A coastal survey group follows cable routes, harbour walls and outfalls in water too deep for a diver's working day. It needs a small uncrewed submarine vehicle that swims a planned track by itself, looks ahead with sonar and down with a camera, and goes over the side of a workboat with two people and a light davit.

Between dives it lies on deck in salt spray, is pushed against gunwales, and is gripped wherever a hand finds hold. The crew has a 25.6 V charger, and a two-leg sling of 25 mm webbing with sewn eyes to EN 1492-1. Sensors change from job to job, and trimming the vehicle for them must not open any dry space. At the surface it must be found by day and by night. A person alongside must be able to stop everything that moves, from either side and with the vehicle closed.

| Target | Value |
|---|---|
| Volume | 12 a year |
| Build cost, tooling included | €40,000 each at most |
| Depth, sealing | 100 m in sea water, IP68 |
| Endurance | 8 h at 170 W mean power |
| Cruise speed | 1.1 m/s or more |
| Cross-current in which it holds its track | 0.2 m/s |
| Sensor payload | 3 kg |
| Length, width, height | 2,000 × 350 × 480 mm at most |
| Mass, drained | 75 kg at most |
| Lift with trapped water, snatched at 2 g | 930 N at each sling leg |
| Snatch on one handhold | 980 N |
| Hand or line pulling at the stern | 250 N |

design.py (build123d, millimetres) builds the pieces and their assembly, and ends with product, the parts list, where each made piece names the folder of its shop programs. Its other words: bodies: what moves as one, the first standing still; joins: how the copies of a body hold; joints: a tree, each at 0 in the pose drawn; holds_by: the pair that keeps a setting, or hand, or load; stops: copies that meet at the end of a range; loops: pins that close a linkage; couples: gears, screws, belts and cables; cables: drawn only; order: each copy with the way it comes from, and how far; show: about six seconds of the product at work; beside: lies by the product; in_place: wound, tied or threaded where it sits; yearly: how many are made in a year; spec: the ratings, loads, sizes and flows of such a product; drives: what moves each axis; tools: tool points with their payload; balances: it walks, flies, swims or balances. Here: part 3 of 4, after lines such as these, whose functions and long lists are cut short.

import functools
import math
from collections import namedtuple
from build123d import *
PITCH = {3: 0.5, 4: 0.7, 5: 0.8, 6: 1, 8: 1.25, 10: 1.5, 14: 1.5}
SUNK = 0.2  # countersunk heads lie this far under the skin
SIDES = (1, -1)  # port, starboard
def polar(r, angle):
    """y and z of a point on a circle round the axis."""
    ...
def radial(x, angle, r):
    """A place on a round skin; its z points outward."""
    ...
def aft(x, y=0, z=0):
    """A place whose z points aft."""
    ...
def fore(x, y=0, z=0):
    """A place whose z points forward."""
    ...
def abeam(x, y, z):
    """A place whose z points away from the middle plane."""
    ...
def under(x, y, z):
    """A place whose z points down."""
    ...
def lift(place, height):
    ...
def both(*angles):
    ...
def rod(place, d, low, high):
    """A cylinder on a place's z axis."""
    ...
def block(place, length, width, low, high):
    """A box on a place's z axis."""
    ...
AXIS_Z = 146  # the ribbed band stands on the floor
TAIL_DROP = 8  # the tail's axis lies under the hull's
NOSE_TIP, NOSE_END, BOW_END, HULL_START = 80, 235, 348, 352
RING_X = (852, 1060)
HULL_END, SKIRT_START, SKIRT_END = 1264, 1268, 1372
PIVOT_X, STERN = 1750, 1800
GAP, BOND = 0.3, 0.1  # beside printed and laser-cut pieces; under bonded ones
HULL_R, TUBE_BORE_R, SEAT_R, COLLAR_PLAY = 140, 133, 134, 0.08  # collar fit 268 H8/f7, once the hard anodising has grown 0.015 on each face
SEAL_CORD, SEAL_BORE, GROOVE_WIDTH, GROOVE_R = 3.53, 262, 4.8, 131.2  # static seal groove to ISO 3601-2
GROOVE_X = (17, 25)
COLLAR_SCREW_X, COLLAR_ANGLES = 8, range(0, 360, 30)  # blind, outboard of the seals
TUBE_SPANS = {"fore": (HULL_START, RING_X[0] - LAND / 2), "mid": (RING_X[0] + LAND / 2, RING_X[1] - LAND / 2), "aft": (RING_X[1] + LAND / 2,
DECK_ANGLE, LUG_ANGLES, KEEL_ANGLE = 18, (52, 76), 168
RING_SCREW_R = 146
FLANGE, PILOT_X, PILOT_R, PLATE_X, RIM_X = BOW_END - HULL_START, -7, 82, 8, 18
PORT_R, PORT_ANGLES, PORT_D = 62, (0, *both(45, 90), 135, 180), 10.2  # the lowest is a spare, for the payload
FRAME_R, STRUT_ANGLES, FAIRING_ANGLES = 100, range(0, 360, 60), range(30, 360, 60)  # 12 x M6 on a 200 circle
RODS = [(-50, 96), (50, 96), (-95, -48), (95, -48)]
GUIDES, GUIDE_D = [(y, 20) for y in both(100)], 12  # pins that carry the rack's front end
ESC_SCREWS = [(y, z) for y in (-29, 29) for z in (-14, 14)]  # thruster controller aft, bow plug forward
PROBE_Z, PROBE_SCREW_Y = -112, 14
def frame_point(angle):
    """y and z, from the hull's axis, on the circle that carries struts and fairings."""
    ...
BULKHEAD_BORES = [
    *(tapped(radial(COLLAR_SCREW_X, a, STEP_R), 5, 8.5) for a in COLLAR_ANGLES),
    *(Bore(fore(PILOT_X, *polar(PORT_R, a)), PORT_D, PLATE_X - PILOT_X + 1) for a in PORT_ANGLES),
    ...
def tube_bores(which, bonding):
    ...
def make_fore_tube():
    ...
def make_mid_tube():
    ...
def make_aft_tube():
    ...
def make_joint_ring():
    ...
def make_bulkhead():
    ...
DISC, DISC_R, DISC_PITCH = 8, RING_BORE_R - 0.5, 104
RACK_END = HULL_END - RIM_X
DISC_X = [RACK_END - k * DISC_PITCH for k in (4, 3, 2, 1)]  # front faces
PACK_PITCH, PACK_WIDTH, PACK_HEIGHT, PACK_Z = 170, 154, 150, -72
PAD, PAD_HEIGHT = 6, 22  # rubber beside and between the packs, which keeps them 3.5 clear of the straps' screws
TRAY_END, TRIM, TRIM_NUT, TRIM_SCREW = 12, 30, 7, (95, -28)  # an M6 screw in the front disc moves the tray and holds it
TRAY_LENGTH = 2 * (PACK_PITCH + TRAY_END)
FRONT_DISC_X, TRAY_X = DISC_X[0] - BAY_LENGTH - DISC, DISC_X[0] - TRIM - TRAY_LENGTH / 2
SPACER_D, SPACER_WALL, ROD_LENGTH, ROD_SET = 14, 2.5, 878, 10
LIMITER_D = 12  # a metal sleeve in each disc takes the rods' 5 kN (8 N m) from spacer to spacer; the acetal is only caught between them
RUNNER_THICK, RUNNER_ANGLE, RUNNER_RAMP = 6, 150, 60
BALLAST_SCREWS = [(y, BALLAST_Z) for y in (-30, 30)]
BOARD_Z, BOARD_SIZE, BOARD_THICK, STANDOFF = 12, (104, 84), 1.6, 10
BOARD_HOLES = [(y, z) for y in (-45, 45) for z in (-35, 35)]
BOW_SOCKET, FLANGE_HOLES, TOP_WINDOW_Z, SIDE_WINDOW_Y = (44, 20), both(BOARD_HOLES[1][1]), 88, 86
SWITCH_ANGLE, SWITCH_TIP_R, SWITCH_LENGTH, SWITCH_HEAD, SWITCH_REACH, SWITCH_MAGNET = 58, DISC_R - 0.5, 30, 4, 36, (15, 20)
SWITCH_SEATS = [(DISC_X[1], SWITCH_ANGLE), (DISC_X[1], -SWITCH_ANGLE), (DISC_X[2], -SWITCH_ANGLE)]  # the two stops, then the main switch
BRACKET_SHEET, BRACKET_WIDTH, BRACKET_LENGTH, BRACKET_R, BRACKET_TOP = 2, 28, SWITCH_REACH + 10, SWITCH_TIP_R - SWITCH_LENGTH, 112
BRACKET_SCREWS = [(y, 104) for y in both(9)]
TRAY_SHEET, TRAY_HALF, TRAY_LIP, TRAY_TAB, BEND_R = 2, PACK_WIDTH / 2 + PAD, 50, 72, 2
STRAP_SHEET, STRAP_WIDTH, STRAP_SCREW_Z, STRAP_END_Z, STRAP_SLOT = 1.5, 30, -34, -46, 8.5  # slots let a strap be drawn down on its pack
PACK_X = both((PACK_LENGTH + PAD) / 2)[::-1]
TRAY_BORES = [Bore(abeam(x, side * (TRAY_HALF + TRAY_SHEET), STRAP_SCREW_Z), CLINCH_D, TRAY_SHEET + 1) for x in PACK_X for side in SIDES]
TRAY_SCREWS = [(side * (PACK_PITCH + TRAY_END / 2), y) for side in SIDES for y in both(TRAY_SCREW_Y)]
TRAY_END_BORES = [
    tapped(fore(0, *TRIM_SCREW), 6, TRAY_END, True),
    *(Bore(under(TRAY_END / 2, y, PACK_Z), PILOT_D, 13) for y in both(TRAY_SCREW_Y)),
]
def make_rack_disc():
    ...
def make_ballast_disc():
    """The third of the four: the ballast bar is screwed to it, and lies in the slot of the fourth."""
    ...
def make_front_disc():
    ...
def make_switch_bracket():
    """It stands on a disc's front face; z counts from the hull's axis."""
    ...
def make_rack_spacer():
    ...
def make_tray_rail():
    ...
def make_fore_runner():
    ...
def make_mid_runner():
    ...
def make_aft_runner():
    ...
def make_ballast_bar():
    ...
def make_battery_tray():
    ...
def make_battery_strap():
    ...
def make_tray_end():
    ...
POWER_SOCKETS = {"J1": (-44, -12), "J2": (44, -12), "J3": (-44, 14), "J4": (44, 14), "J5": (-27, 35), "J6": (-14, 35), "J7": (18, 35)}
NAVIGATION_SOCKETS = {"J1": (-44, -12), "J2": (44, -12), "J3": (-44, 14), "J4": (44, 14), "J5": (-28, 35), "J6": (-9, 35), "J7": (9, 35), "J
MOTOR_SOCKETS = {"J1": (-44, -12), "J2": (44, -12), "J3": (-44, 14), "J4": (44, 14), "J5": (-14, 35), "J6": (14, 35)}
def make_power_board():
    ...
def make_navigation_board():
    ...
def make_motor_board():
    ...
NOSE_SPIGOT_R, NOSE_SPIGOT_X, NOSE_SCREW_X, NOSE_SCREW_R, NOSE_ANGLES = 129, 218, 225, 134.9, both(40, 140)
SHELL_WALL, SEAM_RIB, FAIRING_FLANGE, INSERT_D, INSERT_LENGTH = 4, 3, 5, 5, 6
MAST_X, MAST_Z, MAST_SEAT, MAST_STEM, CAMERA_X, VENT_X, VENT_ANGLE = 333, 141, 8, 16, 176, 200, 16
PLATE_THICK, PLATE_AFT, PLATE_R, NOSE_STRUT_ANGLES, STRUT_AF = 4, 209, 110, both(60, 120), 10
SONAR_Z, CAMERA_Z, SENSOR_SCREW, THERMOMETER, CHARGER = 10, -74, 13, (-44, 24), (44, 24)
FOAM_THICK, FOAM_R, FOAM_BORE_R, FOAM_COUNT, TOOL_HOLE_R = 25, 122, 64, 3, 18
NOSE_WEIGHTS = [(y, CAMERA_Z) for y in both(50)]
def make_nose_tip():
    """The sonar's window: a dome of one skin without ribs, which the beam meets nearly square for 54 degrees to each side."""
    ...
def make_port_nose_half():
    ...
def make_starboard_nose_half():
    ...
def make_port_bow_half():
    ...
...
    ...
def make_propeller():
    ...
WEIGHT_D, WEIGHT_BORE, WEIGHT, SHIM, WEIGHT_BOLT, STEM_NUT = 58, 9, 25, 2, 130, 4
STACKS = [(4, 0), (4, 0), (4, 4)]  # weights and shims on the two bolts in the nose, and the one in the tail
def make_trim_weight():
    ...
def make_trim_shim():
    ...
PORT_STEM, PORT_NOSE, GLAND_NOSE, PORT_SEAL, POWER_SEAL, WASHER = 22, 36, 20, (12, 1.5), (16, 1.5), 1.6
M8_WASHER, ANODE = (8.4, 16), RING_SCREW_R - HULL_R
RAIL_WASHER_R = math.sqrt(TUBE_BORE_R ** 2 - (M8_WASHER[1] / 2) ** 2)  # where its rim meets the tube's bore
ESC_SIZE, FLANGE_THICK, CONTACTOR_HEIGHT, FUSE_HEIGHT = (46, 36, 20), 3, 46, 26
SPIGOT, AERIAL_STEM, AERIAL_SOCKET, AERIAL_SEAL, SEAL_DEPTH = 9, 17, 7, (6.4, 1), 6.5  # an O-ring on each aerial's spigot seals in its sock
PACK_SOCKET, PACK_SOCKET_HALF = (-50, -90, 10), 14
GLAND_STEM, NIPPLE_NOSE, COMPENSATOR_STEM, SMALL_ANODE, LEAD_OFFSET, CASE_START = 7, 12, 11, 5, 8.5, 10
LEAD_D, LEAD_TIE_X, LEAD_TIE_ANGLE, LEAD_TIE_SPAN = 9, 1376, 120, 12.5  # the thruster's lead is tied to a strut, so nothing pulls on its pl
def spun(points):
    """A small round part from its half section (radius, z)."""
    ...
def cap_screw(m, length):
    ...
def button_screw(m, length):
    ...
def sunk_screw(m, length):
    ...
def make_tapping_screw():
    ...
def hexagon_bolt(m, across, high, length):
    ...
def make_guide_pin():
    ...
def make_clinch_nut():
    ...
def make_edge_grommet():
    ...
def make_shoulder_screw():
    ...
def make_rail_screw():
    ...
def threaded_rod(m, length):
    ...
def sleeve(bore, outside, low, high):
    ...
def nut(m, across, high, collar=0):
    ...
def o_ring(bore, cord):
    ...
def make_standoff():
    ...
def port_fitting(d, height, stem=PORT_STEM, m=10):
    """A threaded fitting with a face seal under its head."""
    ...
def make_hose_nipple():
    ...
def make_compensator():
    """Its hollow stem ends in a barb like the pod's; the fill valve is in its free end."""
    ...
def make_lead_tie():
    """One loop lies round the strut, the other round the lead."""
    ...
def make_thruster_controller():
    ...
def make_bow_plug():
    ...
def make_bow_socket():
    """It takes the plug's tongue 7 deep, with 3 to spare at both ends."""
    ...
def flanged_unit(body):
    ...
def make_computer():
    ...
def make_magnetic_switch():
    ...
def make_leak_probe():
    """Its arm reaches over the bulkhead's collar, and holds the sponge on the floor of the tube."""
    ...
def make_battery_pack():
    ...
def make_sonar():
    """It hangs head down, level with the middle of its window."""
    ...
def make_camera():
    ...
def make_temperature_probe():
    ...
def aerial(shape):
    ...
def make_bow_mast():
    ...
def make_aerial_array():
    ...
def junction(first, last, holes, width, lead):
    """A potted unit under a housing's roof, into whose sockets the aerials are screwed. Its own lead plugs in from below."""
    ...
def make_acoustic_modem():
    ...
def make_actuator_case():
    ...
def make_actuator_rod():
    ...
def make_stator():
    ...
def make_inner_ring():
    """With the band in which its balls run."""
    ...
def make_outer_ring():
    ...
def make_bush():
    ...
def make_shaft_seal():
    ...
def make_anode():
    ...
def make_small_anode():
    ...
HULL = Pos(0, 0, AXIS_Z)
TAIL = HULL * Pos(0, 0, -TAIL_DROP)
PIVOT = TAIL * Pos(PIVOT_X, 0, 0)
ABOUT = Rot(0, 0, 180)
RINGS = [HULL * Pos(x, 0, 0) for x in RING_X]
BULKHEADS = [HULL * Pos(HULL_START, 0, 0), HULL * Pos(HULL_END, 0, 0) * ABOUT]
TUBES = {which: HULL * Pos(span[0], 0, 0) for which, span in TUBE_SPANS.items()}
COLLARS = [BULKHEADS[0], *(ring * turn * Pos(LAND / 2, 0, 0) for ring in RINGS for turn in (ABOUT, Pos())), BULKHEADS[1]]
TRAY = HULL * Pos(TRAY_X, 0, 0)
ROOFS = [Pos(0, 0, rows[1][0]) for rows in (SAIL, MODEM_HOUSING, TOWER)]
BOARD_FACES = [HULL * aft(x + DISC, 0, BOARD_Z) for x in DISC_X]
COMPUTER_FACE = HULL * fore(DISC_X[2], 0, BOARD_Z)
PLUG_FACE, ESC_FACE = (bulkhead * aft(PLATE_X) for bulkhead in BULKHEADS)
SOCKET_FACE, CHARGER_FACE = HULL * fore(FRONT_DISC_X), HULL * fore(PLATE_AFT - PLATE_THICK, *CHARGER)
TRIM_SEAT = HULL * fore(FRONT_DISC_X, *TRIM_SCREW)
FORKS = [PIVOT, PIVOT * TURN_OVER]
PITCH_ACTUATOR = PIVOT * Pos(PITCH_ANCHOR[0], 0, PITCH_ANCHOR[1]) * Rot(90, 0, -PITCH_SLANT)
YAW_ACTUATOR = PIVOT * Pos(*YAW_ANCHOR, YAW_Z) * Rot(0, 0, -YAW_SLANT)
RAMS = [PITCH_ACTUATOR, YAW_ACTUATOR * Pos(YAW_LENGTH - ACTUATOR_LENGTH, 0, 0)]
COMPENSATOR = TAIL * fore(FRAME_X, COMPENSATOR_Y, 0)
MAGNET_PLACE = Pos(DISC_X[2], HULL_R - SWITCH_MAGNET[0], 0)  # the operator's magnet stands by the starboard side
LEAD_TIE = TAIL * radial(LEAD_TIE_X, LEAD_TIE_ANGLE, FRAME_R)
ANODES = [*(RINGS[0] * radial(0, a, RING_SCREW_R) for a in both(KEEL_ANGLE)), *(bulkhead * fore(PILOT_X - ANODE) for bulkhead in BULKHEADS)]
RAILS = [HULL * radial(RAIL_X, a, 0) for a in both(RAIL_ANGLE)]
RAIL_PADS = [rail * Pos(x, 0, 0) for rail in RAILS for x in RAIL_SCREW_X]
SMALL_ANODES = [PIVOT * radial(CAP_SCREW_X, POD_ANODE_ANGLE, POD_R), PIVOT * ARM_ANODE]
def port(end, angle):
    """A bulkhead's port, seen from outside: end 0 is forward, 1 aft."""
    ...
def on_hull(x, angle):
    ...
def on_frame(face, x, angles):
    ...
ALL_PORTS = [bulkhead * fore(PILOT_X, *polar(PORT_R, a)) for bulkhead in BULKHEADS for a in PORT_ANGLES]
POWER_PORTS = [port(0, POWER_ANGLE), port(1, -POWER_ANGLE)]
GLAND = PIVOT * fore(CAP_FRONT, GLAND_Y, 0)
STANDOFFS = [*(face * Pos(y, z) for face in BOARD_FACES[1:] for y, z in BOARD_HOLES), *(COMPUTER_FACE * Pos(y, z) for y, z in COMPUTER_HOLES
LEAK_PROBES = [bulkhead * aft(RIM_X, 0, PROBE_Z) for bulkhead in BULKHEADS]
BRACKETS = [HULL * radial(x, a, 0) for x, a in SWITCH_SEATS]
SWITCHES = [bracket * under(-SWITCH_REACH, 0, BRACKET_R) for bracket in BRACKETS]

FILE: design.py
POST_SEATS = [*(TAIL * p for p in (*DORSAL_POSTS, *KEEL_POSTS, *SIDE_POSTS, *(TURN_OVER * p for p in SIDE_POSTS))), *(HULL * p for p in MODEM_POSTS + TOWER_POSTS)]
BAY_SEATS = [(x, a, seat, insert) for x, seat, insert in BAY_SCREWS for a in both(*BAY_ANGLES)]
WASHER_SEATS = [*(HULL * fore(DISC_X[2], y, z) for y, z in BALLAST_SCREWS), *on_frame(fore, BOW_END - FAIRING_FLANGE, FAIRING_ANGLES),
                *on_frame(aft, SKIRT_START + FAIRING_FLANGE, FAIRING_ANGLES)]
YAW_PINS = [PIVOT * radial(0, a, CARRIER_PAD) for a in (0, 180)]
PITCH_PINS = [PIVOT * radial(0, a, GIMBAL_FLAT) for a in (-90, 90)]
WEIGHT_SEATS = [*((HULL * fore(PLATE_AFT - PLATE_THICK, y, z), PLATE_THICK) for y, z in NOSE_WEIGHTS), (TAIL * fore(FRAME_X, 0, TAIL_WEIGHT_Z), FRAME_THICK)]
WEIGHTS = {"Trim weight": [(bolt, STEM_NUT + k * WEIGHT) for bolt, (weights, _) in enumerate(STACKS) for k in range(weights)],
           "Trim shim": [(bolt, STEM_NUT + weights * WEIGHT + k * SHIM) for bolt, (weights, shims) in enumerate(STACKS) for k in range(shims)]}
NUT_SEATS = [*(HULL * fore(FRONT_DISC_X, y, z) for y, z in RODS),
             *(lift(seat, STEM_NUT + weights * WEIGHT + shims * SHIM) for (seat, _), (weights, shims) in zip(WEIGHT_SEATS, STACKS))]

# The places of repeated parts. The z of each points the way the part comes from.
AT = {
    "Hull seal": [collar * aft(x + GROOVE_WIDTH / 2) for collar in COLLARS for x in GROOVE_X],
    "Collar screw": [TUBES[which] * lift(b.place, -SUNK) for which in TUBE_SPANS for b in tube_bores(which, False)],
    "Bonding screw": [*(TUBES[which] * lift(b.place, -SUNK) for which in TUBE_SPANS for b in tube_bores(which, True)), *(lift(p, -SUNK) for p in ANODES)],
    "Ring screw": [*(ring * radial(0, a, RING_SCREW_R - SUNK) for ring in RINGS for a in both(DECK_ANGLE, *LUG_ANGLES)),
                   *(RINGS[1] * radial(0, a, RING_SCREW_R - SUNK) for a in both(KEEL_ANGLE))],
    "Anode": ANODES,
    "Penetrator": [*(port(0, a) for a in (0, 45, -45, 135)), *(port(1, a) for a in PORT_ANGLES[:5])],
    "Power penetrator": POWER_PORTS,
    "Blanking plug": [port(end, 180) for end in (0, 1)],
    "Pressure sensor": [port(0, -90)],
    "Charging socket": [CHARGER_FACE],
    "Vacuum port": [port(0, 90)],
    "Relief valve": [port(1, -135)],
    "Port seal": [lift(p, 0.58) for p in ALL_PORTS],
    "Power seal": [lift(p, 0.58) for p in (*POWER_PORTS, GLAND)],
    "Power nut": [lift(p, PILOT_X - PLATE_X) * TURN_OVER for p in POWER_PORTS],
    "Port nut": [*(lift(p, PILOT_X - PLATE_X) * TURN_OVER for p in ALL_PORTS), lift(CHARGER_FACE, -PLATE_THICK) * TURN_OVER],
    "Bulkhead screw": [place * Pos(y, z, FLANGE_THICK) for face, probe in zip((PLUG_FACE, ESC_FACE), LEAK_PROBES)
                       for place, holes in ((face, ESC_SCREWS), (probe, [(y, 0) for y in both(PROBE_SCREW_Y)])) for y, z in holes],
    "Guide pin": [BULKHEADS[0] * aft(RIM_X, y, z) for y, z in GUIDES],
    "Rack rod": [HULL * fore(RACK_END + ROD_SET - ROD_LENGTH, y, z) for y, z in RODS],
    "Disc sleeve": [HULL * fore(x + DISC, y, z) for x in (*DISC_X, FRONT_DISC_X) for y, z in RODS],
    **{f"{which.capitalize()} runner": [TUBES[which] * Rot(a, 0, 0) for a in both(RUNNER_ANGLE)] for which in TUBE_SPANS},
    "Side pad": [TRAY * abeam(0, y, PACK_Z + 5 + PAD_HEIGHT / 2) for y in both(PACK_WIDTH / 2)],
    "Rod washer": NUT_SEATS,
    "Rod nut": [lift(p, WASHER) for p in NUT_SEATS],
    "Weight bolt": [lift(seat, -thick) * TURN_OVER for seat, thick in WEIGHT_SEATS],
    **{piece: [lift(WEIGHT_SEATS[bolt][0], height) for bolt, height in places] for piece, places in WEIGHTS.items()},
    "Large washer": WASHER_SEATS,
    "Ballast screw": [lift(p, WASHER) for p in WASHER_SEATS[:2]],
    "Standoff": STANDOFFS,
    "Board screw": [lift(p, STANDOFF + BOARD_THICK) for p in STANDOFFS],
    "Unit screw": [*(BOARD_FACES[0] * Pos(y, z, FLANGE_THICK) for y, z in BOARD_HOLES), *(SOCKET_FACE * Pos(y, 0, FLANGE_THICK) for y in FLANGE_HOLES),
                   *(bracket * fore(-BRACKET_SHEET, y, z) for bracket in BRACKETS for y, z in BRACKET_SCREWS)],
    "Leak probe": LEAK_PROBES,
    "Switch bracket": BRACKETS,
    "Stop switch": SWITCHES[:2],
    "Main switch": SWITCHES[2:],
    "Tray screw": [TRAY * under(x, y, PACK_Z - TRAY_SHEET) for x, y in TRAY_SCREWS],
    "Strap screw": [TRAY * lift(b.place, STRAP_SHEET) for b in TRAY_BORES],
    "Strap nut": [TRAY * lift(b.place, -TRAY_SHEET) * TURN_OVER for b in TRAY_BORES],
    "Flange screw": [lift(p, WASHER) for p in WASHER_SEATS[2:]],
    "Stud": [*on_frame(fore, BOW_END - 10, NOSE_STRUT_ANGLES), *on_frame(aft, SKIRT_START + 10, STRUT_ANGLES)],
    "Strut screw": [*on_frame(fore, PLATE_AFT - PLATE_THICK, NOSE_STRUT_ANGLES), *on_frame(aft, CONE_START, STRUT_ANGLES)],
    "Sensor screw": [HULL * aft(PLATE_AFT, y, z) for z in (SONAR_Z, CAMERA_Z) for y in both(SENSOR_SCREW)],
    "Stem nut": [HULL * under(MAST_X, 0, MAST_Z - MAST_SEAT), HULL * aft(PLATE_AFT, *THERMOMETER), *(lift(p, -BRACKET_SHEET) * TURN_OVER for p in SWITCHES),
                 lift(COMPENSATOR, -FRAME_THICK) * TURN_OVER, *(seat for seat, _ in WEIGHT_SEATS)],
    "Insert": [*(HULL * radial(NOSE_SCREW_X, a, NOSE_SPIGOT_R - 0.1) for a in NOSE_ANGLES), *(TAIL * radial(x, a, r - 0.1) for x, a, _, r in BAY_SEATS),
               *(TAIL * fore(CONE_START, *polar(FRAME_R, a)) for a in both(*BAY_ANGLES)), *(TAIL * radial(AFT_SCREW_X, a, AFT_SPIGOT_R - 0.1) for a in AFT_ANGLES),
               HULL * lift(DECK_SCREW, -DECK_PAD - GAP)],
    "Fairing screw": [*(HULL * radial(NOSE_SCREW_X, a, NOSE_SCREW_R - SUNK) for a in NOSE_ANGLES), *(TAIL * radial(x, a, r - SUNK) for x, a, r, _ in BAY_SEATS),
                      *(TAIL * radial(AFT_SCREW_X, a, AFT_SCREW_R - SUNK) for a in AFT_ANGLES), HULL * lift(DECK_SCREW, -SUNK)],
    "Frame screw": [TAIL * fore(FRAME_X, y, z) for y, z in (*ANCHOR_SCREWS, *(polar(FRAME_R, a) for a in both(*BAY_ANGLES)))],
    "Anchor dowel": [TAIL * fore(FRAME_X + DOWEL[1], y, z) for y, z in ANCHOR_DOWELS],
    "Fork screw": [TAIL * fore(FRAME_X, side * y, z) for side in SIDES for y, z in FORK_SCREWS],

    "Post screw": [*(lift(p, FLOOR) for p in POST_SEATS), *(HULL * radial(x, a, STUB_R - FLOOR) * TURN_OVER for a in both(STUB_ANGLE) for x in STUB_X)],
    "Reflector": [*(HULL * p for p in SAIL_LAMPS + DECK_LAMPS), *(TAIL * radial(LAMP_X, a, LAMP_R) for a in both(*LAMP_ANGLES)),
                  *(lift(p, BEZEL_SEAT) for p in on_hull(BEZEL_X, BEZEL_ANGLE)), *(HULL * p for p in TOWER_LAMPS)],
    "Large reflector": [lift(p, BEZEL_SEAT) for p in on_hull(PORTHOLE_X, PORTHOLE_ANGLE)],
    "Beacon": [HULL * ROOFS[2] * Pos(x, 0, 0) for x in BEACON_X],
    "Aerial seal": [HULL * roof * Pos(x, 0, -SEAL_DEPTH) for roof, row in ((ROOFS[0], SAIL_AERIAL_X), (ROOFS[2], TOWER_AERIAL_X)) for x in row],
    "Guard rail": RAILS,
    "Rail pad": RAIL_PADS,
    "Rail seal": [lift(pad, HULL_R - RAIL_GLAND[1] / 2) for pad in RAIL_PADS],
    "Rail washer": [pad * under(0, 0, RAIL_WASHER_R) for pad in RAIL_PADS],
    "Rail screw": [pad * under(0, 0, RAIL_WASHER_R - WASHER) for pad in RAIL_PADS],
    "Porthole bezel": on_hull(PORTHOLE_X, PORTHOLE_ANGLE),
    "Bow bezel": on_hull(BEZEL_X, BEZEL_ANGLE),
    "Bow skid": on_hull(SKID_X, SKID_ANGLE),
    "Rubbing strip": [p for x, angle in STRIPS for p in on_hull(x, angle)],
    "Magnet target": [bracket * Pos(-SWITCH_REACH, 0, 0) for bracket in BRACKETS],  # the main switch's is on the starboard side
    "Cross strip": on_hull(CROSS_STRIP_X, CROSS_STRIP_ANGLE),
    "Cleat": on_hull(CLEAT_X, CLEAT_ANGLE),
    "Fairlead": on_hull(FAIRLEAD_X, FAIRLEAD_ANGLE),
    "Lifting lug": on_hull(RING_X[0], sum(LUG_ANGLES) / 2),
    "Stub fin": on_hull(0, STUB_ANGLE),
    "Gimbal pin": YAW_PINS + PITCH_PINS,
    "Gimbal bush": [lift(p, END_PLAY + BUSH_FLANGE) * TURN_OVER for p in YAW_PINS + PITCH_PINS],
    "Lever screw": [PIVOT * aft(GIMBAL_HALF, y, z) for y, z in HORN_SCREWS + ARM_SCREWS + YAW_SCREWS],
    "Shoulder screw": [*(PITCH_ACTUATOR * Pos(x, 0, EYE_HALF) for x in (0, ACTUATOR_LENGTH)), lift(YAW_ACTUATOR, EYE_HALF),
                       YAW_ACTUATOR * under(YAW_LENGTH, 0, -EYE_HALF)],
    "Motor screw": [PIVOT * aft(GIMBAL_HALF - COUNTERBORE, *polar(HUB_SCREW_R, a)) for a in MOTOR_ANGLES],
    "Duct screw": [PIVOT * aft(DUCT_SEAT, *polar(HUB_SCREW_R, a)) for a in DUCT_ANGLES],
    "Cap screw": [PIVOT * radial(CAP_SCREW_X, a, POD_R - SUNK) for a in CAP_ANGLES],
    "Shaft seal": [PIVOT * aft(SEAL_X)],
    "Small anode": SMALL_ANODES,
    "Anode screw": [lift(p, SMALL_ANODE - SUNK) for p in SMALL_ANODES],
}


def copies(name, shape):
    return [place * shape for place in AT[name]]


if __name__ == "__main__":
    joint_ring, bulkhead, rack_disc, rack_spacer, tray_rail = make_joint_ring(), make_bulkhead(), make_rack_disc(), make_rack_spacer(), make_tray_rail()
    tray_end, strap, pack, foam, band = make_tray_end(), make_battery_strap(), make_battery_pack(), make_foam_block(), make_band_half()
    nose_strut, tail_strut, side_fin, fork_arm = make_nose_strut(), make_tail_strut(), make_side_fin(), make_fork_arm()
    case, ram, tapping_screw, switch = make_actuator_case(), make_actuator_rod(), make_tapping_screw(), make_magnetic_switch()
    inner_ring, outer_ring = make_inner_ring(), make_outer_ring()
    assembly = Compound(children=[
        TUBES["fore"] * make_fore_tube(),  # Fore tube-1
        TUBES["mid"] * make_mid_tube(),  # Mid tube-1
        TUBES["aft"] * make_aft_tube(),  # Aft tube-1
        *copies("Fore runner", make_fore_runner()),  # Fore runner
        *copies("Mid runner", make_mid_runner()),  # Mid runner
        *copies("Aft runner", make_aft_runner()),  # Aft runner
        *[place * joint_ring for place in RINGS],  # Joint ring
        *[place * bulkhead for place in BULKHEADS],  # Bulkhead
        *copies("Hull seal", o_ring(SEAL_BORE, SEAL_CORD)),  # Hull seal
        *copies("Collar screw", sunk_screw(5, 12)),  # Collar screw
        *copies("Bonding screw", sunk_screw(5, 12)),  # Bonding screw
        *copies("Ring screw", sunk_screw(5, 16)),  # Ring screw
        *copies("Anode", make_anode()),  # Anode
        *copies("Penetrator", port_fitting(15, PORT_NOSE)),  # Penetrator
        *copies("Power penetrator", port_fitting(19, PORT_NOSE, m=14)),  # Power penetrator
        *copies("Blanking plug", port_fitting(15, 8)),  # Blanking plug
        *copies("Pressure sensor", port_fitting(16, 14)),  # Pressure sensor
        *copies("Charging socket", port_fitting(17, 32)),  # Charging socket
        *copies("Vacuum port", port_fitting(15, 18)),  # Vacuum port
        *copies("Relief valve", port_fitting(16, 22)),  # Relief valve
        *copies("Port seal", o_ring(*PORT_SEAL)),  # Port seal
        *copies("Port nut", nut(10, 16, 5)),  # Port nut
        *copies("Power seal", o_ring(*POWER_SEAL)),  # Power seal
        *copies("Power nut", nut(14, 21, 7)),  # Power nut
        ESC_FACE * make_thruster_controller(),  # Thruster controller-1
        PLUG_FACE * make_bow_plug(),  # Bow plug-1
        SOCKET_FACE * make_bow_socket(),  # Bow socket-1
        *copies("Bulkhead screw", cap_screw(3, 8)),  # Bulkhead screw
        *copies("Guide pin", make_guide_pin()),  # Guide pin
        *copies("Rack rod", threaded_rod(8, ROD_LENGTH)),  # Rack rod
        HULL * Pos(DISC_X[2], 0, 0) * make_ballast_disc(),  # Ballast disc-1
        *[HULL * Pos(x, 0, 0) * rack_disc for x in (*DISC_X[:2], DISC_X[3])],  # Rack disc
        *copies("Disc sleeve", sleeve(8.4, LIMITER_D, 0, DISC)),  # Disc sleeve
        HULL * Pos(FRONT_DISC_X, 0, 0) * make_front_disc(),  # Front disc-1
        *[HULL * Pos(x + DISC, y, z) * rack_spacer for x in DISC_X for y, z in RODS],  # Rack spacer
        *[HULL * Pos(FRONT_DISC_X + DISC, y, z) * tray_rail for y, z in RODS],  # Tray rail
        *copies("Rod washer", sleeve(*M8_WASHER, 0, WASHER)),  # Rod washer
        *copies("Rod nut", nut(8, 13, 6.8, 2.4)),  # Rod nut
        HULL * Pos(DISC_X[2] + DISC, 0, 0) * make_ballast_bar(),  # Ballast bar-1
        *copies("Large washer", sleeve(6.4, 18, 0, WASHER)),  # Large washer
        *copies("Ballast screw", cap_screw(6, 16)),  # Ballast screw
        *copies("Standoff", make_standoff()),  # Standoff
        lift(BOARD_FACES[1], STANDOFF) * make_power_board(),  # Power board-1
        lift(BOARD_FACES[2], STANDOFF) * make_navigation_board(),  # Navigation board-1
        lift(BOARD_FACES[3], STANDOFF) * make_motor_board(),  # Motor board-1
        lift(COMPUTER_FACE, STANDOFF) * make_computer(),  # Mission computer-1
        *copies("Board screw", button_screw(3, 6)),  # Board screw
        BOARD_FACES[0] * Pos(BOARD_HOLES[0][0], 0) * flanged_unit(block(Pos(), 22, 54, 0, FUSE_HEIGHT)),  # Fuse holder-1
        BOARD_FACES[0] * Pos(BOARD_HOLES[2][0], 0) * flanged_unit(rod(Pos(), 42, 0, CONTACTOR_HEIGHT)),  # Contactor-1
        *copies("Unit screw", cap_screw(3, 10)),  # Unit screw
        *copies("Leak probe", make_leak_probe()),  # Leak probe
        *copies("Switch bracket", make_switch_bracket()),  # Switch bracket
        *copies("Stop switch", switch),  # Stop switch
        *copies("Main switch", switch),  # Main switch
        MAGNET_PLACE * spun([(0, 0), (SWITCH_MAGNET[0] / 2, 0, 1), (SWITCH_MAGNET[0] / 2, SWITCH_MAGNET[1], 1), (0, SWITCH_MAGNET[1])]),  # Switch magnet-1
        TRAY * make_battery_tray(),  # Battery tray-1
        *[TRAY * turn * Pos(-TRAY_LENGTH / 2, 0, 0) * tray_end for turn in (Pos(), ABOUT)],  # Tray end
        *[TRAY * Pos(x, 0, 0) * pack for x in PACK_X],  # Battery pack
        *copies("Side pad", block(Pos(), 2 * PACK_PITCH - 10, PAD_HEIGHT, 0, PAD)),  # Side pad
        TRAY * block(Pos(0, 0, PACK_Z), PAD, PACK_WIDTH - 14, 15, PACK_HEIGHT - 15),  # Middle pad-1
        *[TRAY * Pos(x, 0, 0) * strap for x in PACK_X],  # Battery strap
        *copies("Tray screw", tapping_screw),  # Tray screw
        *copies("Strap screw", button_screw(4, 6)),  # Strap screw
        *copies("Strap nut", make_clinch_nut()),  # Strap nut
        lift(TRIM_SEAT, WASHER + SPRING_GAP) * hexagon_bolt(6, 10, 4, 90),  # Trim screw-1
        lift(TRIM_SEAT, WASHER + (SPRING_GAP - 0.5) / 2) * sleeve(6.4, 11.5, 0, 0.5),  # Trim spring-1
        TRIM_SEAT * sleeve(6.4, 12, 0, WASHER),  # Trim washer-1
        lift(TRIM_SEAT, -DISC) * TURN_OVER * nut(6, 10, 5.2, TRIM_NUT - 5.2),  # Trim nut-1
        HULL * make_nose_tip(),  # Nose tip-1
        HULL * make_port_nose_half(),  # Port nose half-1
        HULL * make_starboard_nose_half(),  # Starboard nose half-1
        HULL * make_port_bow_half(),  # Port bow half-1
        HULL * make_starboard_bow_half(),  # Starboard bow half-1
        HULL * Pos(MAST_X, 0, MAST_Z) * make_bow_mast(),  # Bow mast-1
        *[HULL * Pos(PLATE_AFT, *frame_point(a)) * nose_strut for a in NOSE_STRUT_ANGLES],  # Nose strut
        *[HULL * Pos(PLATE_AFT + k * FOAM_THICK, 0, 0) * foam for k in range(FOAM_COUNT)],  # Foam block
        HULL * Pos(PLATE_AFT - PLATE_THICK, 0, 0) * make_sensor_plate(),  # Sensor plate-1
        HULL * make_sonar(),  # Sonar-1
        HULL * make_camera(),  # Camera-1
        HULL * fore(PLATE_AFT - PLATE_THICK, *THERMOMETER) * make_temperature_probe(),  # Temperature probe-1
        *copies("Sensor screw", cap_screw(4, 12)),  # Sensor screw
        *copies("Stem nut", nut(8, 13, STEM_NUT)),  # Stem nut
        *copies("Weight bolt", hexagon_bolt(8, 13, 5.3, WEIGHT_BOLT)),  # Weight bolt
        *copies("Trim weight", make_trim_weight()),  # Trim weight
        *copies("Trim shim", make_trim_shim()),  # Trim shim
        *copies("Flange screw", cap_screw(6, 16)),  # Flange screw
        *copies("Stud", threaded_rod(6, 20)),  # Stud
        *copies("Strut screw", cap_screw(6, 16)),  # Strut screw
        *copies("Insert", sleeve(4, INSERT_D, -INSERT_LENGTH, 0)),  # Insert
        *copies("Fairing screw", sunk_screw(4, 12)),  # Fairing screw
        HULL * make_port_skirt_half(),  # Port skirt half-1
        HULL * make_starboard_skirt_half(),  # Starboard skirt half-1
        TAIL * make_port_bay_shell(),  # Port bay shell-1
        TAIL * make_starboard_bay_shell(),  # Starboard bay shell-1
        TAIL * make_tail_cone(),  # Tail cone-1
        TAIL * make_belly_panel(),  # Belly panel-1
        TAIL * make_aft_cone(),  # Aft cone-1
        TAIL * make_dorsal_fin(),  # Dorsal fin-1
        TAIL * make_keel_fin(),  # Keel fin-1
        *[TAIL * turn * side_fin for turn in (Pos(), TURN_OVER)],  # Side fin
        *copies("Stub fin", make_stub_fin()),  # Stub fin
        *copies("Post screw", tapping_screw),  # Post screw
        HULL * make_sail(),  # Sail-1
        HULL * make_fore_deck(),  # Fore deck-1
        HULL * make_modem_housing(),  # Modem housing-1
        HULL * make_tower(),  # Tower-1
        HULL * lift(ROOFS[0], -DECK_WALL) * junction(790, 880, SAIL_AERIAL_X, 36, SAIL_LEAD_X),  # Satellite receiver-1
        HULL * ROOFS[0] * Pos(SAIL_AERIAL_X[0], 0, 0) * aerial([(6.5, 0), (6.5, 32), (9, 34), (9, 54, 7)]),  # Strobe-1
        HULL * ROOFS[0] * Pos(SAIL_AERIAL_X[1], 0, 0) * aerial([(6, 0), (6, 3), (4, 4), (4, 54, 2)]),  # Satellite aerial-1
        HULL * ROOFS[1] * Pos(MODEM_X, 0, -DECK_WALL) * make_acoustic_modem(),  # Acoustic modem-1
        HULL * ROOFS[1] * Pos(MODEM_X, 0, 0) * nut(16, 26, 4),  # Modem nut-1
        HULL * lift(ROOFS[2], -DECK_WALL) * junction(1384, 1564, TOWER_AERIAL_X, 14, TOWER_LEAD_X),  # Beacon controller-1
        HULL * ROOFS[2] * Pos(TOWER_STUB_X, 0, 0) * aerial([(6.5, 0), (6.5, 2), (5.5, 3), (5.5, 50, 3)]),  # Stub aerial-1
        HULL * ROOFS[2] * Pos(ARRAY_X, 0, 0) * make_aerial_array(),  # Aerial array-1
        *copies("Beacon", aerial([(6.5, 0), (6.5, 18), (8.5, 21), (8, 43, 6)])),  # Beacon
        *copies("Aerial seal", o_ring(*AERIAL_SEAL)),  # Aerial seal
        *[RINGS[1] * turn * band for turn in (Pos(), ABOUT)],  # Band half
        *copies("Lifting lug", make_lifting_lug()),  # Lifting lug
        *copies("Guard rail", make_guard_rail()),  # Guard rail
        *copies("Rail pad", make_rail_pad()),  # Rail pad
        *copies("Rail seal", o_ring(*RAIL_SEAL)),  # Rail seal
        *copies("Rail washer", sleeve(*M8_WASHER, 0, WASHER)),  # Rail washer
        *copies("Rail screw", make_rail_screw()),  # Rail screw
        *copies("Porthole bezel", make_porthole_bezel()),  # Porthole bezel
        *copies("Bow bezel", make_bow_bezel()),  # Bow bezel
        *copies("Bow skid", make_bow_skid()),  # Bow skid
        *copies("Rubbing strip", make_rubbing_strip()),  # Rubbing strip
        *copies("Cross strip", make_cross_strip()),  # Cross strip
        *copies("Magnet target", make_magnet_target()),  # Magnet target
        *copies("Cleat", make_cleat()),  # Cleat
        *copies("Fairlead", make_fairlead()),  # Fairlead
        *copies("Reflector", spun([(0, 0), (REFLECTOR_D / 2, 0), (REFLECTOR_D / 2, REFLECTOR_THICK, 1), (0, REFLECTOR_THICK)])),  # Reflector
        *copies("Large reflector", spun([(0, 0), (PORTHOLE_D / 2, 0), (PORTHOLE_D / 2, REFLECTOR_THICK, 1), (0, REFLECTOR_THICK)])),  # Large reflector
        *[HULL * Pos(SKIRT_START, *frame_point(a)) * tail_strut for a in STRUT_ANGLES],  # Tail strut
        LEAD_TIE * make_lead_tie(),  # Lead tie-1
        TAIL * Pos(FRAME_X, 0, 0) * make_frame_ring(),  # Frame ring-1
        TAIL * aft(FRAME_X) * make_edge_grommet(),  # Edge grommet-1
        *[place * fork_arm for place in FORKS],  # Fork arm
        *copies("Fork screw", cap_screw(5, 16)),  # Fork screw
        *copies("Frame screw", cap_screw(4, 12)),  # Frame screw
        PIVOT * make_pitch_anchor(),  # Pitch anchor-1
        *copies("Anchor dowel", spun([(0, 0), (DOWEL[0] / 2, 0, 0.4), (DOWEL[0] / 2, DOWEL[1], 0.4), (0, DOWEL[1])])),  # Anchor dowel
        PIVOT * make_gimbal_ring(),  # Gimbal ring-1
        PIVOT * make_pitch_horn(),  # Pitch horn-1
        PIVOT * make_yaw_arm(),  # Yaw arm-1
        *copies("Lever screw", button_screw(3, 25)),  # Lever screw
        *copies("Gimbal pin", make_gimbal_pin()),  # Gimbal pin
        *copies("Gimbal bush", make_bush()),  # Gimbal bush
        *[place * case for place in (PITCH_ACTUATOR, YAW_ACTUATOR)],  # Actuator case
        *[place * ram for place in RAMS],  # Actuator rod
        *copies("Shoulder screw", make_shoulder_screw()),  # Shoulder screw
        PIVOT * make_motor_carrier(),  # Motor carrier-1
        PIVOT * make_yaw_horn(),  # Yaw horn-1
        PIVOT * make_motor_pod(),  # Motor pod-1
        PIVOT * make_bearing_shield(),  # Bearing shield-1
        PIVOT * make_motor_cap(),  # Motor cap-1
        PIVOT * aft(CAP_GROOVE[0] + CAP_GROOVE[1] / 2) * o_ring(47.8, 2),  # Cap seal-1
        *copies("Cap screw", sunk_screw(3, 8)),  # Cap screw
        *copies("Motor screw", cap_screw(3, 20)),  # Motor screw
        GLAND * port_fitting(17, GLAND_NOSE, GLAND_STEM, 14),  # Motor gland-1
        PIVOT * fore(CAP_FRONT, NIPPLE_Y, 0) * make_hose_nipple(),  # Hose nipple-1
        PIVOT * fore(CAP_FRONT, *BLEED) * button_screw(4, 6),  # Bleed screw-1
        COMPENSATOR * make_compensator(),  # Oil compensator-1
        *copies("Small anode", make_small_anode()),  # Small anode
        *copies("Anode screw", sunk_screw(3, 12)),  # Anode screw
        PIVOT * aft(0) * make_stator(),  # Motor stator-1
        PIVOT * aft(0) * sleeve(2 * ROTOR_BORE_R, 2 * ROTOR_R, *STATOR_X),  # Motor rotor-1
        PIVOT * make_propeller_shaft(),  # Propeller shaft-1
        *[PIVOT * aft(x) * inner_ring for x in BEARING_X],  # Bearing inner ring
        *[PIVOT * aft(x) * outer_ring for x in BEARING_X],  # Bearing outer ring
        PIVOT * aft(AFT_SEAT - (SPRING_GAP + 0.5) / 2) * sleeve(17.5, 21.7, 0, 0.5),  # Wave washer-1
        *copies("Shaft seal", make_shaft_seal()),  # Shaft seal
        PIVOT * aft(BEARING_X[0]) * spun([(0, 0), (MAGNET[0] / 2, 0), (MAGNET[0] / 2, MAGNET[1]), (0, MAGNET[1])]),  # Tachometer magnet-1
        PIVOT * rod(aft(SHIELD_FRONT), 2 * SHIELD_ROOM[-1][1] - 0.1, 0, 2),  # Tachometer sensor-1
        PIVOT * make_duct(),  # Duct-1
        *copies("Duct screw", cap_screw(3, 12)),  # Duct screw
        PIVOT * make_propeller(),  # Propeller-1
        PIVOT * aft(HUB_END) * sleeve(4.3, 12, 0, WASHER),  # Propeller washer-1
        PIVOT * aft(HUB_END + WASHER) * cap_screw(4, 12),  # Propeller screw-1
    ])


# ---------------------------------------------------------------- the product

BLUE, DARK_BLUE, STAINLESS, ANODISED = "#35598f paint", "#2b4468 plastic", "stainless steel 316", "dark grey anodised aluminium"
AFT, FORE, ABOVE, BELOW, PORT, STARBOARD = [1, 0, 0], [-1, 0, 0], [0, 0, 1], [0, 0, -1], [0, -1, 0], [0, 1, 0]


def named(piece, *numbers):
    return [f"{piece}-{n}" for n in numbers or range(1, len(AT[piece]) + 1)]


def pair(piece):
    return [f"Port {piece}-1", f"Starboard {piece}-1"]


def span(first, last):
    return range(first, last + 1)


def point(place):
    return [round(v, 3) for v in place.position]


def way(place, local=(0, 0, 1)):
    return [round(v, 5) for v in (place * Pos(*local)).position - place.position]


def put(names, side, travel):
    return {"put": [names] if isinstance(names, str) else names, "from": side, "travel": travel}


def fit(piece, *numbers, travel=30):
    """Steps that bring repeated parts in along their own axes; parallel ones share a step."""
    steps = {}
    for n in numbers or span(1, len(AT[piece])):
        steps.setdefault(tuple(way(AT[piece][n - 1])), []).append(f"{piece}-{n}")
    return [put(names, list(side), travel) for side, names in steps.items()]


def group(name, first, *steps):
    return {"group": name, "steps": [{"put": [first]}, *steps]}


def made(names, material, finish):
    return {name: {"folder": name.lower().replace(" ", "_"), "material": material, "finish": finish} for name in names}


def standard(size, **more):
    return {"bought": size, "material": STAINLESS, "finish": "stainless steel", **more}


def locked(size, **more):
    return standard(f"{size} with thread lock", **more)


def unit(name, grams, finish, threads=(), **more):
    return {"bought": name, "grams": grams, "finish": finish, **({"threads": list(threads)} if threads else {}), **more}


def thread(male, m, place, length):
    return {"male": male, "d": m, "pitch": PITCH.get(m, 1.5), "from": point(place), "to": point(lift(place, -length))}


def fitting(name, grams, stem=PORT_STEM, m=10):
    return unit(name, grams, "stainless steel", [thread(True, m, Pos(), stem)], material=STAINLESS)


def whip(name, grams):
    return unit(f"potted {name} with sealing spigot and M6 coaxial stem, 30 bar", grams, DARK_BLUE, [thread(True, 6, Pos(0, 0, -SPIGOT), AERIAL_STEM - SPIGOT)],
                material="TPU")


def socket_threads(row):
    return [thread(False, 6, Pos(x, 0, -AERIAL_SOCKET), AERIAL_STEM - 1 - AERIAL_SOCKET) for x in row]


def sensor_threads(z):
    return [thread(False, 4, aft(PLATE_AFT - PLATE_THICK, y, z), 10) for y in both(SENSOR_SCREW)]


def waypoint(body, at, to):
    return [body, [round(v, 2) for v in at], [round(v, 4) for v in to]]


def cable(d, finish, *corners):
    """A cable through corners that are rounded to 3.4 diameters. z counts from the hull's axis; a name changes the body that holds it."""
    body, points = "hull", []
    for corner in corners:
        if isinstance(corner, str):
            body = corner
        else:
            points.append((body, Vector(corner) + Vector(0, 0, AXIS_Z)))
    heading = [(b[1] - a[1]).normalized() for a, b in zip(points, points[1:])]
    through = [(*points[0], heading[0])]
    for (body, at), before, after in zip(points[1:], heading, heading[1:]):
        back = 3.4 * d * math.tan(math.radians(before.get_angle(after)) / 2)
        through += [(body, at - before * back, before), (body, at + after * back, after)] if back > 0.1 else [(body, at, after)]
    through.append((*points[-1], heading[-1]))
    return {"d": d, "finish": finish, "through": [waypoint(*station) for station in through]}


def cores(d, finish, shifts, *corners):
    """Single cores that run side by side; each is shifted in y and z."""
    return [cable(d, finish, *(c if isinstance(c, str) else (c[0], c[1] + y, c[2] + z) for c in corners)) for y, z in shifts]


def twisted(d, finish, turns, *pair):
    """Two cores that are wound round each other on a stretch along the hull. Each is given by its corners before that stretch, and after it."""
    start, end = (sum((Vector(core[side][side - 1]) for core in pair), Vector()) / 2 for side in (0, 1))
    step = (end - start) / (4 * turns + 1)  # a quarter turn; half a step at each end eases the cores in and out
    wound = []
    for before, after in pair:
        spokes = [(Vector(before[-1]) - start).rotate(Axis.X, 90 * k) for k in range(1, round(4 * turns))]
        helix = [waypoint("hull", HULL.position + start + step * (k + 0.5) + spoke, (step + Vector(1, 0, 0).cross(spoke) * math.pi / 2).normalized())
                 for k, spoke in enumerate(spokes, 1)]
        wound.append({"d": d, "finish": finish, "through": cable(d, finish, *before)["through"] + helix + cable(d, finish, *after)["through"]})
    return wound


def nose_lead(d, angle, out, back, end):
    """From the fore bulkhead to the sensor plate, folded once inside the foam: forward in one lane, aft in a second, and forward to its plug."""
    return cable(d, WET, *outboard(0, angle, 1.5 * d), (FOLD_X[1] - 10, *out), (FOLD_X[0], *out), (FOLD_X[0], *back), (FOLD_X[1], *back), (FOLD_X[1], *end[1:]), end)


def from_switch(n, run):
    """Straight out of a switch's head."""
    return [tuple(lift(SWITCHES[n], SWITCH_HEAD + h).position - HULL.position) for h in (0, run)]


def shifted(corners, by):
    return [tuple(Vector(corner) + Vector(by)) for corner in corners]


def phase(angle):
    """From the winding through the bearing shield, across the cap's chamber to the gland."""
    start, (y, z) = polar(PHASE_R, angle), polar(3, angle)
    return [in_tail(x, *at) for x, at in ((STATOR_X[0] - WINDING, start), (CAP_BACK - 8.5, start), (CAP_BACK - 12.5, (GLAND_Y + y, z)),
                                          (CAP_FRONT + GLAND_STEM, (GLAND_Y + y, z)))]


def plugged(disc, sockets, reference, rise):
    """From a board's socket, straight up off the board."""
    y, z = sockets[reference]
    x = DISC_X[disc] + DISC + STANDOFF + BOARD_THICK
    return [(x + 6, y, BOARD_Z + z), (x + rise, y, BOARD_Z + z)]


def inboard(end, angle, run):
    """Straight into a port from inside the hull."""
    x = HULL_END - PILOT_X - PORT_STEM if end else HULL_START + PILOT_X + PORT_STEM
    return [(x + (-run if end else run), *polar(PORT_R, angle)), (x, *polar(PORT_R, angle))]


def outboard(end, angle, run):
    """Straight out of a port into the water."""
    x = HULL_END - PILOT_X + PORT_NOSE if end else HULL_START + PILOT_X - PORT_NOSE
    return [(x, *polar(PORT_R, angle)), (x + (run if end else -run), *polar(PORT_R, angle))]


def in_tail(x, y, z):
    return PIVOT_X + x, y, z - TAIL_DROP


def bow_lead(angle, d):
    """From a port of the fore bulkhead into the side of the bow plug."""
    bend, stem = inboard(0, angle, 3.5 * d)
    reach = max(abs(v) / (size / 2) for v, size in zip(bend[1:], ESC_SIZE))
    return [stem, bend, (bend[0], bend[1] / reach, bend[2] / reach)]


def bow_lane(y, z, d):
    """From the back of the bow socket up into a lane over the packs."""
    x = FRONT_DISC_X + DISC
    return [(x, y / 2, LANE - z), (x + 3.5 * d, y / 2, LANE - z), (x + 3.5 * d, y, z)]


def case_lead(actuator):
    return [tuple((actuator * Pos(x, LEAD_OFFSET, 0)).position - Vector(0, 0, AXIS_Z)) for x in (-22, CASE_START)]


def pack_socket(pack, end, run):
    x = TRAY_X + PACK_X[pack] + PACK_SOCKET[0] + end * PACK_SOCKET_HALF
    return [(x, *PACK_SOCKET[1:]), (x + end * run, *PACK_SOCKET[1:])]


POWER, SIGNAL, WET = "red rubber", "grey rubber", "black rubber"
BATTERY_D, PHASE_D, CHARGE_D = 4.5, 3, 2.6  # single cores of 4, 2.5 and 1.5 mm2, rated 200 C
power_plug, navigation_plug, motor_plug = (functools.partial(plugged, n + 1, s) for n, s in enumerate((POWER_SOCKETS, NAVIGATION_SOCKETS, MOTOR_SOCKETS)))
FUSE_TOP, CONTACTOR_TOP, POWER_BOARD_X = DISC_X[0] + DISC + FUSE_HEIGHT, DISC_X[0] + DISC + CONTACTOR_HEIGHT, DISC_X[1] + DISC + STANDOFF + BOARD_THICK
ESC_TOP, COMPUTER_X, COMPUTER_TOP = HULL_END - PLATE_X - ESC_SIZE[2], DISC_X[2] - STANDOFF - 9, BOARD_Z + 28.5

LANE, FOLD_X, MAIN_SWITCH_X = 94, (232, 298), SWITCH_SEATS[2][0] - SWITCH_REACH
TIED_Y, TIED_Z = polar(FRAME_R - LEAD_TIE_SPAN, LEAD_TIE_ANGLE)
PROPELLER_X = (HUB_START + HUB_END) / 2
ACTUATOR = ("sealed linear actuator 24 V 18 W, 250 N, holds 1000 N, 26 mm stroke, 20 mm/s, 20 bar: 20:1 gear motor, self-locking 8 x 2 lead screw, "
            "potentiometer, double rod seal")
MOTOR = "frameless brushless motor 24 V 280 W, 1 N m, 2600 rpm, 50 x 34"
BEARING = "angular-contact ball bearing 71900, 10 x 22 x 6"
GLUED = [("Porthole bezel", "Fore tube-1"), ("Bow bezel", "Fore tube-1"), ("Bow skid", "Fore tube-1"), ("Magnet target", "Mid tube-1"), ("Cleat", "Aft tube-1"),
         ("Cross strip", "Aft tube-1"), ("Fairlead", "Fore tube-1")]
REFLECTOR_SEATS = ["Sail-1"] * 2 + ["Modem housing-1"] * 2 + pair("bay shell") * len(LAMP_ANGLES) + named("Bow bezel") + ["Tower-1"] * 2
INSERT_SEATS = pair("bow half") * 2 + pair("skirt half") * 2 + ["Tail cone-1"] * 8 + ["Aft cone-1"] * 4 + ["Fore deck-1"]
AERIALS = ["Strobe-1", "Satellite aerial-1", "Stub aerial-1", "Aerial array-1", "Beacon-1", "Beacon-2", "Beacon-3"]


def stretched(*names):
    return {"put": list(names), "in_place": "opened"}


def seals(*numbers):
    return stretched(*named("Hull seal", *numbers))


def module(name, disc, board, side, first, *more):
    numbers = span(first, first + 3)
    return group(name, disc, *fit("Standoff", *numbers), put(board, side, 30), *fit("Board screw", *numbers), *more)


def mount_switch(n):
    """The steps that put a switch and its bracket on a disc."""
    return [put(f"Switch bracket-{n}", FORE, 20), *fit("Unit screw", 2 * n + 5, 2 * n + 6), put([*named("Stop switch"), "Main switch-1"][n - 1], way(SWITCHES[n - 1]), 35),
            *fit("Stem nut", n + 2, travel=35)]


def collar_screws(collar):
    count = len(COLLAR_ANGLES) - 1
    return [*fit("Collar screw", *span(count * (collar - 1) + 1, count * collar)), *fit("Bonding screw", collar)]


def bolt_rail(n):
    """The steps that seal and bolt one guard rail; its screws go in from inside the tube."""
    numbers, out = span(3 * n - 2, 3 * n), way(RAILS[n - 1])
    return [*fit("Rail seal", *numbers), *fit("Rail pad", *numbers), put(f"Guard rail-{n}", out, 30),
            *({"put": [f"{piece}-{k}"], "path": [way(RAILS[n - 1], (0, 0, -40)), [-300, 0, 0]]} for k in numbers for piece in ("Rail washer", "Rail screw"))]


def stack(name, disc):
    numbers = span(4 * disc - 3, 4 * disc)
    return [put(named("Rack spacer", *numbers), FORE, 900), put(named("Disc sleeve", *numbers), FORE, 900), put(f"@{name}", FORE, 900)]


def runners(which):
    """They go in through the tube's mouth, and out to its wall."""
    return [{"put": [name], "path": [way(place, (0, 0, -30)), [500, 0, 0]]} for name, place in zip(named(f"{which} runner"), AT[f"{which} runner"])]


def weigh(stack, *way_in):
    """The steps that load one weight bolt."""
    ons = [(f"{piece}-{n}", height) for piece in WEIGHTS for n, (bolt, height) in enumerate(WEIGHTS[piece], 1) if bolt == stack]
    ons += [(f"{piece}-{stack + 5}", ons[-1][1]) for piece in ("Rod washer", "Rod nut")]
    return [{"put": [name], "path": [[height - WEIGHT_BOLT, 0, 0], *way_in]} for name, height in ons]


product = {
    "name": "Small uncrewed submarine (autonomous underwater vehicle)",
    "yearly": 12,
    "pieces": {
        **made(("Fore tube", "Mid tube", "Aft tube", "Joint ring", "Lifting lug", "Guard rail"), "aluminium 6061-T6", BLUE),
        **made(("Rubbing strip", "Rail pad"), "aluminium 5052-H32", BLUE),
        "Bulkhead": {"folder": "bulkhead", "material": "aluminium 6061-T6", "finish": BLUE,
                     "threads": [thread(False, 8, b.place, b.full) for b in BULKHEAD_BORES if b.thread == 8]},
        **made((f"{side} {piece}" for piece in ("nose half", "bow half", "skirt half", "bay shell") for side in ("Port", "Starboard")), "PA12", BLUE),
        **made(("Nose tip",), "ABS", BLUE),
        **made(("Tail cone", "Belly panel", "Aft cone", "Dorsal fin", "Keel fin", "Side fin", "Stub fin", "Sail", "Fore deck", "Modem housing",
                "Tower", "Band half", "Porthole bezel", "Bow bezel", "Bow skid", "Magnet target", "Cleat", "Fairlead", "Cross strip", "Duct", "Propeller"),
               "PA12", BLUE),
        **made(("Rack disc", "Ballast disc", "Front disc"), "acetal (POM)", "white plastic"),
        "Tray end": {"folder": "tray_end", "material": "acetal (POM)", "finish": "white plastic", "threads": [thread(False, 6, TRAY_END_BORES[0].place, TRAY_END)]},
        **made(("Rack spacer", "Tray rail", "Bearing shield"), "aluminium 6061-T6", "aluminium"),
        **made(("Battery tray", "Battery strap", "Switch bracket"), "aluminium 5052-H32", "aluminium"),
        **made(("Sensor plate", "Frame ring", "Fore runner", "Mid runner", "Aft runner"), "aluminium 5052-H32", ANODISED),
        **made(("Nose strut", "Tail strut", "Fork arm", "Pitch anchor", "Pitch horn", "Yaw arm", "Yaw horn", "Motor pod", "Motor cap"),
               "aluminium 6061-T6", ANODISED),
        **made(("Propeller shaft", "Ballast bar"), STAINLESS, "stainless steel"),
        **made(("Trim weight", "Trim shim"), STAINLESS, "black paint"),
        **made(("Foam block",), "foam", "yellow plastic"),  # a rigid foam, not a soft one
        **made(("Power board", "Navigation board", "Motor board"), "FR4", "green plastic"),
        "Gimbal ring": {"folder": "gimbal_ring", "material": "aluminium 6061-T6", "finish": ANODISED,
                        "threads": [thread(False, PIN_M, b.place, PIN_THREAD) for b in GIMBAL_BORES[:2]]},
        "Motor carrier": {"folder": "motor_carrier", "material": "aluminium 6061-T6", "finish": ANODISED,
                          "threads": [thread(False, PIN_M, b.place, b.full) for b in CARRIER_BORES]},
        "Gimbal pin": {"folder": "gimbal_pin", "material": STAINLESS, "finish": "stainless steel",
                       "threads": [thread(True, PIN_M, Pos(0, 0, -PIN_RELIEF), PIN_THREAD - PIN_RELIEF)]},
        "Hull seal": {"bought": f"ORING {SEAL_BORE}x{SEAL_CORD}", "material": "rubber NBR"},  # AS568-274, named as it sits, stretched by 3.5%
        "Port seal": {"bought": "ORING 12x1.5", "material": "rubber NBR"},
        "Power seal": {"bought": "ORING 16x1.5", "material": "rubber NBR"},
        "Rail seal": {"bought": "ORING 8x2", "material": "rubber NBR"},
        "Aerial seal": {"bought": "ORING 6.4x1", "material": "rubber NBR"},  # 6 x 1, named as it sits
        "Cap seal": {"bought": "ORING 47.8x2", "material": "rubber NBR"},  # 47 x 2, named as it sits
        "Collar screw": locked("ISO10642 M5x12", finish=BLUE),
        "Bonding screw": standard("ISO10642 M5x12"),  # set in conductive zinc paste, without thread lock
        "Ring screw": locked("ISO10642 M5x16", finish=BLUE),
        "Fairing screw": locked("ISO10642 M4x12", finish=BLUE),
        "Cap screw": locked("ISO10642 M3x8"),
        "Anode screw": standard("ISO10642 M3x12"),
        "Bulkhead screw": locked("ISO4762 M3x8"),
        "Unit screw": standard("ISO4762 M3x10"),
        "Duct screw": locked("ISO4762 M3x12"),
        "Motor screw": locked("ISO4762 M3x20"),
        **{name: locked("ISO4762 M4x12") for name in ("Sensor screw", "Frame screw", "Propeller screw")},
        "Fork screw": locked("ISO4762 M5x16"),
        "Anchor dowel": standard("ISO2338 3x10"),
        "Trim screw": standard("ISO4017 M6x90"),
        "Trim spring": unit("wave spring washer 6.4 x 11.5, 80 N", 0.2, "stainless steel", material="stainless spring steel 301", flexible=True),
        "Trim washer": standard("ISO7089 M6"),
        "Trim nut": locked("ISO7040 M6"),
        **{name: locked("ISO4762 M6x16") for name in ("Ballast screw", "Flange screw", "Strut screw")},
        "Board screw": locked("ISO7380 M3x6"),
        "Lever screw": locked("ISO7380 M3x25"),
        "Strap screw": locked("ISO7380 M4x6"),
        "Strap nut": standard("CLINCH M4"),
        **{name: standard("TAPPING 3.5x13") for name in ("Tray screw", "Post screw")},
        "Stud": locked("ROD M6x20"),
        "Rack rod": standard(f"ROD M8x{ROD_LENGTH}"),
        **{name: standard("ISO7089 M8") for name in ("Rod washer", "Rail washer")},
        "Disc sleeve": unit("compression limiter 8.4 x 12 x 8", 1.3, "aluminium", material="aluminium 6061-T6"),
        # The pads are 8 thick, and are drawn as squeezed
        "Side pad": unit("self-adhesive firm sponge rubber strip 22 x 8, 330 long", 22, "black rubber", material="rubber EPDM"),
        "Middle pad": unit("self-adhesive firm sponge rubber pad 140 x 120 x 8", 50, "black rubber", material="rubber EPDM"),
        "Weight bolt": standard(f"ISO4017 M8x{WEIGHT_BOLT}"),
        "Large washer": standard("large washer ISO 7093, 6.4 x 18 x 1.6", grams=2.8),
        "Propeller washer": standard("thick washer DIN 7349, 4.3 x 12 x 1.6", grams=1.2),
        "Rod nut": standard("ISO7040 M8"),
        "Stem nut": locked("ISO4035 M8"),
        "Port nut": locked("ISO4035 M10"),
        "Power nut": locked("ISO4035 M14x1.5"),
        "Insert": standard("INSERT M4x6"),
        "Modem nut": unit("gland lock nut M16 x 1.5", 3, DARK_BLUE, [thread(False, 16, Pos(0, 0, 4), 4)], material="PA6"),
        "Shoulder screw": locked("low-head shoulder screw 6 x 8, M5", grams=4.5, threads=[thread(True, EYE_M, Pos(0, 0, -2 * EYE_HALF), 6)]),
        "Rail screw": locked("shoulder screw ISO 7379, 8 x 10, M6", grams=11.5, threads=[thread(True, RAIL_M, Pos(0, 0, -RAIL_SHOULDER[1]), RAIL_THREAD)]),
        "Guide pin": locked("locating pin 12 x 40, tapered tip, M8", grams=36, threads=[thread(True, 8, Pos(), ROD_SET)]),
        "Edge grommet": unit("edge grommet strip for 5 mm plate, 340 long", 9, "black rubber", material="rubber EPDM"),
        "Standoff": standard("hexagon spacer M3 x 10, male and female", grams=2, threads=[thread(True, 3, Pos(), 6), thread(False, 3, Pos(0, 0, STANDOFF), 6)]),
        "Gimbal bush": unit("flanged polymer plain bush 8 x 10 x 6", 0.4, "#d8cfa0 plastic", material="acetal (POM)"),
        "Anode": unit("zinc button anode 18 x 6", 8, "zinc", material="zinc"),
        "Small anode": unit("zinc button anode 12 x 5", 3, "zinc", material="zinc"),
        "Penetrator": fitting("pluggable cable penetrator M10 with its plug, 60 bar", 36),
        "Power penetrator": fitting("pluggable cable penetrator M14 x 1.5 with its plug, 60 bar, three 30 A and three signal contacts", 70, m=14),
        "Blanking plug": fitting("blanking plug M10", 27),
        "Bow plug": unit("blind-mate drawer connector, plug half, power, signal and coaxial contacts", 45, "black plastic"),
        "Bow socket": unit("blind-mate drawer connector, floating socket half", 30, "black plastic"),
        "Motor gland": fitting("potted cable penetrator M14 x 1.5, short, 100 bar, for a 9 mm cable", 42, GLAND_STEM, 14),
        "Hose nipple": fitting("hose nipple M5 for 6 x 4 hose, with bonded seal and ear clip", 3, 5, 5),
        "Bleed screw": fitting("sealing screw M4 x 6 with an O-ring in its head", 1, 6, 4),
        "Oil compensator": unit("spring-loaded rolling-diaphragm oil compensator 15 ml, 0.3 bar, with fill valve, M8, barb and ear clip for 6 x 4 hose", 60,
                                "black plastic", [thread(True, 8, Pos(), COMPENSATOR_STEM)], material="acetal (POM)"),
        "Lead tie": unit("two-loop cable tie, 7.6 wide", 2, "black plastic", material="PA6"),
        "Pressure sensor": fitting("pressure sensor 30 bar, I2C, 3.3 V, M10", 30),
        "Charging socket": fitting("wet-mate charging socket 30 V 10 A, M10, with blanking cap", 55),
        "Vacuum port": fitting("vacuum test port and vent plug M10", 34),
        "Relief valve": fitting("pressure relief valve M10, 0.7 bar", 38),
        "Thruster controller": unit("brushless motor controller 30 V 40 A, its limit set to 26 A, reversing, aluminium base", 80, "black plastic"),
        "Mission computer": unit("single-board computer 5 V 4 W with radio, on a carrier for CAN, sonar and camera", 50, "green plastic"),
        "Fuse holder": unit("fuse holder, four ways: 30 A, 10 A with blocking diode, 3 A, 3 A fuses, and return terminal", 70, "black plastic"),
        "Contactor": unit("contactor 50 A, normally open, coil 24 V 2 W", 190, "black plastic"),
        "Leak probe": unit("leak probe, sponge tip on an arm, 3.3 V", 4, "#c0281e plastic"),
        "Stop switch": unit("bistable magnetic stop switch M8, sets at 5 mT, 30 V 0.5 A", 10, "black plastic", [thread(True, 8, Pos(), SWITCH_LENGTH)]),
        "Main switch": unit("bistable magnetic main switch M8, solid state, sets at 5 mT, 30 V 3 A", 10, "black plastic", [thread(True, 8, Pos(), SWITCH_LENGTH)]),
        "Switch magnet": unit("epoxy-coated neodymium magnet N42, 15 x 20, poles marked", 26, "#c0281e plastic"),
        "Battery pack": unit("LiFePO4 battery pack 25.6 V 30 Ah with protection board and thermistor", 7000, "#22252a plastic"),
        "Sonar": unit("sonar head 12 V 4 W, 700 kHz, rated 750 m", 330, "black plastic", sensor_threads(SONAR_Z)),
        "Camera": unit("underwater camera with LED ring lamp 12 V 6 W, rated 300 m", 210, "black plastic", sensor_threads(CAMERA_Z)),
        "Temperature probe": unit("platinum temperature probe, I2C, 3.3 V, M8", 18, "stainless steel", [thread(True, 8, Pos(), 14)], material=STAINLESS),
        "Bow mast": unit("potted radio aerial 2.4 GHz, M8", 16, DARK_BLUE, [thread(True, 8, Pos(), MAST_STEM)], material="TPU"),
        "Strobe": whip("strobe", 14),
        "Satellite aerial": whip("satellite aerial", 5),
        "Stub aerial": whip("VHF stub aerial", 7),
        "Aerial array": whip("three-rod aerial", 9),
        "Beacon": whip("recovery beacon", 11),
        "Satellite receiver": unit("potted satellite receiver and strobe driver 5 V 0.5 W, with its own protected standby cell", 90, "black plastic",
                                   socket_threads(SAIL_AERIAL_X)),
        "Beacon controller": unit("potted beacon controller 5 V 0.5 W, with its own protected standby cell for 72 h", 75, "black plastic",
                                  socket_threads(TOWER_AERIAL_X)),
        "Acoustic modem": unit("acoustic modem 5 V 2 W, M16 neck", 130, DARK_BLUE, [thread(True, 16, Pos(0, 0, 8), 8)]),
        "Reflector": unit("amber retro-reflector 16 x 2", 0.5, "#d9b36c plastic", material="acrylic"),
        "Large reflector": unit("amber retro-reflector 30 x 2", 1.7, "#b9a27a plastic", material="acrylic"),
        "Actuator case": unit(ACTUATOR, 120, "black plastic"),
        "Actuator rod": unit(ACTUATOR, 25, "stainless steel"),
        "Motor stator": unit(MOTOR, 300, "copper"),
        "Motor rotor": unit(MOTOR, 135, "blackened steel"),
        "Bearing inner ring": unit(BEARING, 3, "steel"),
        "Bearing outer ring": unit(BEARING, 6, "steel"),
        "Wave washer": unit("wave washer for bearing preload 17.5 x 21.7, 40 N", 0.3, "steel", material="spring steel", flexible=True),
        "Shaft seal": unit("radial shaft seal DIN 3760, 10 x 19 x 7, stainless spring", 2.5, "black rubber", material="rubber NBR"),
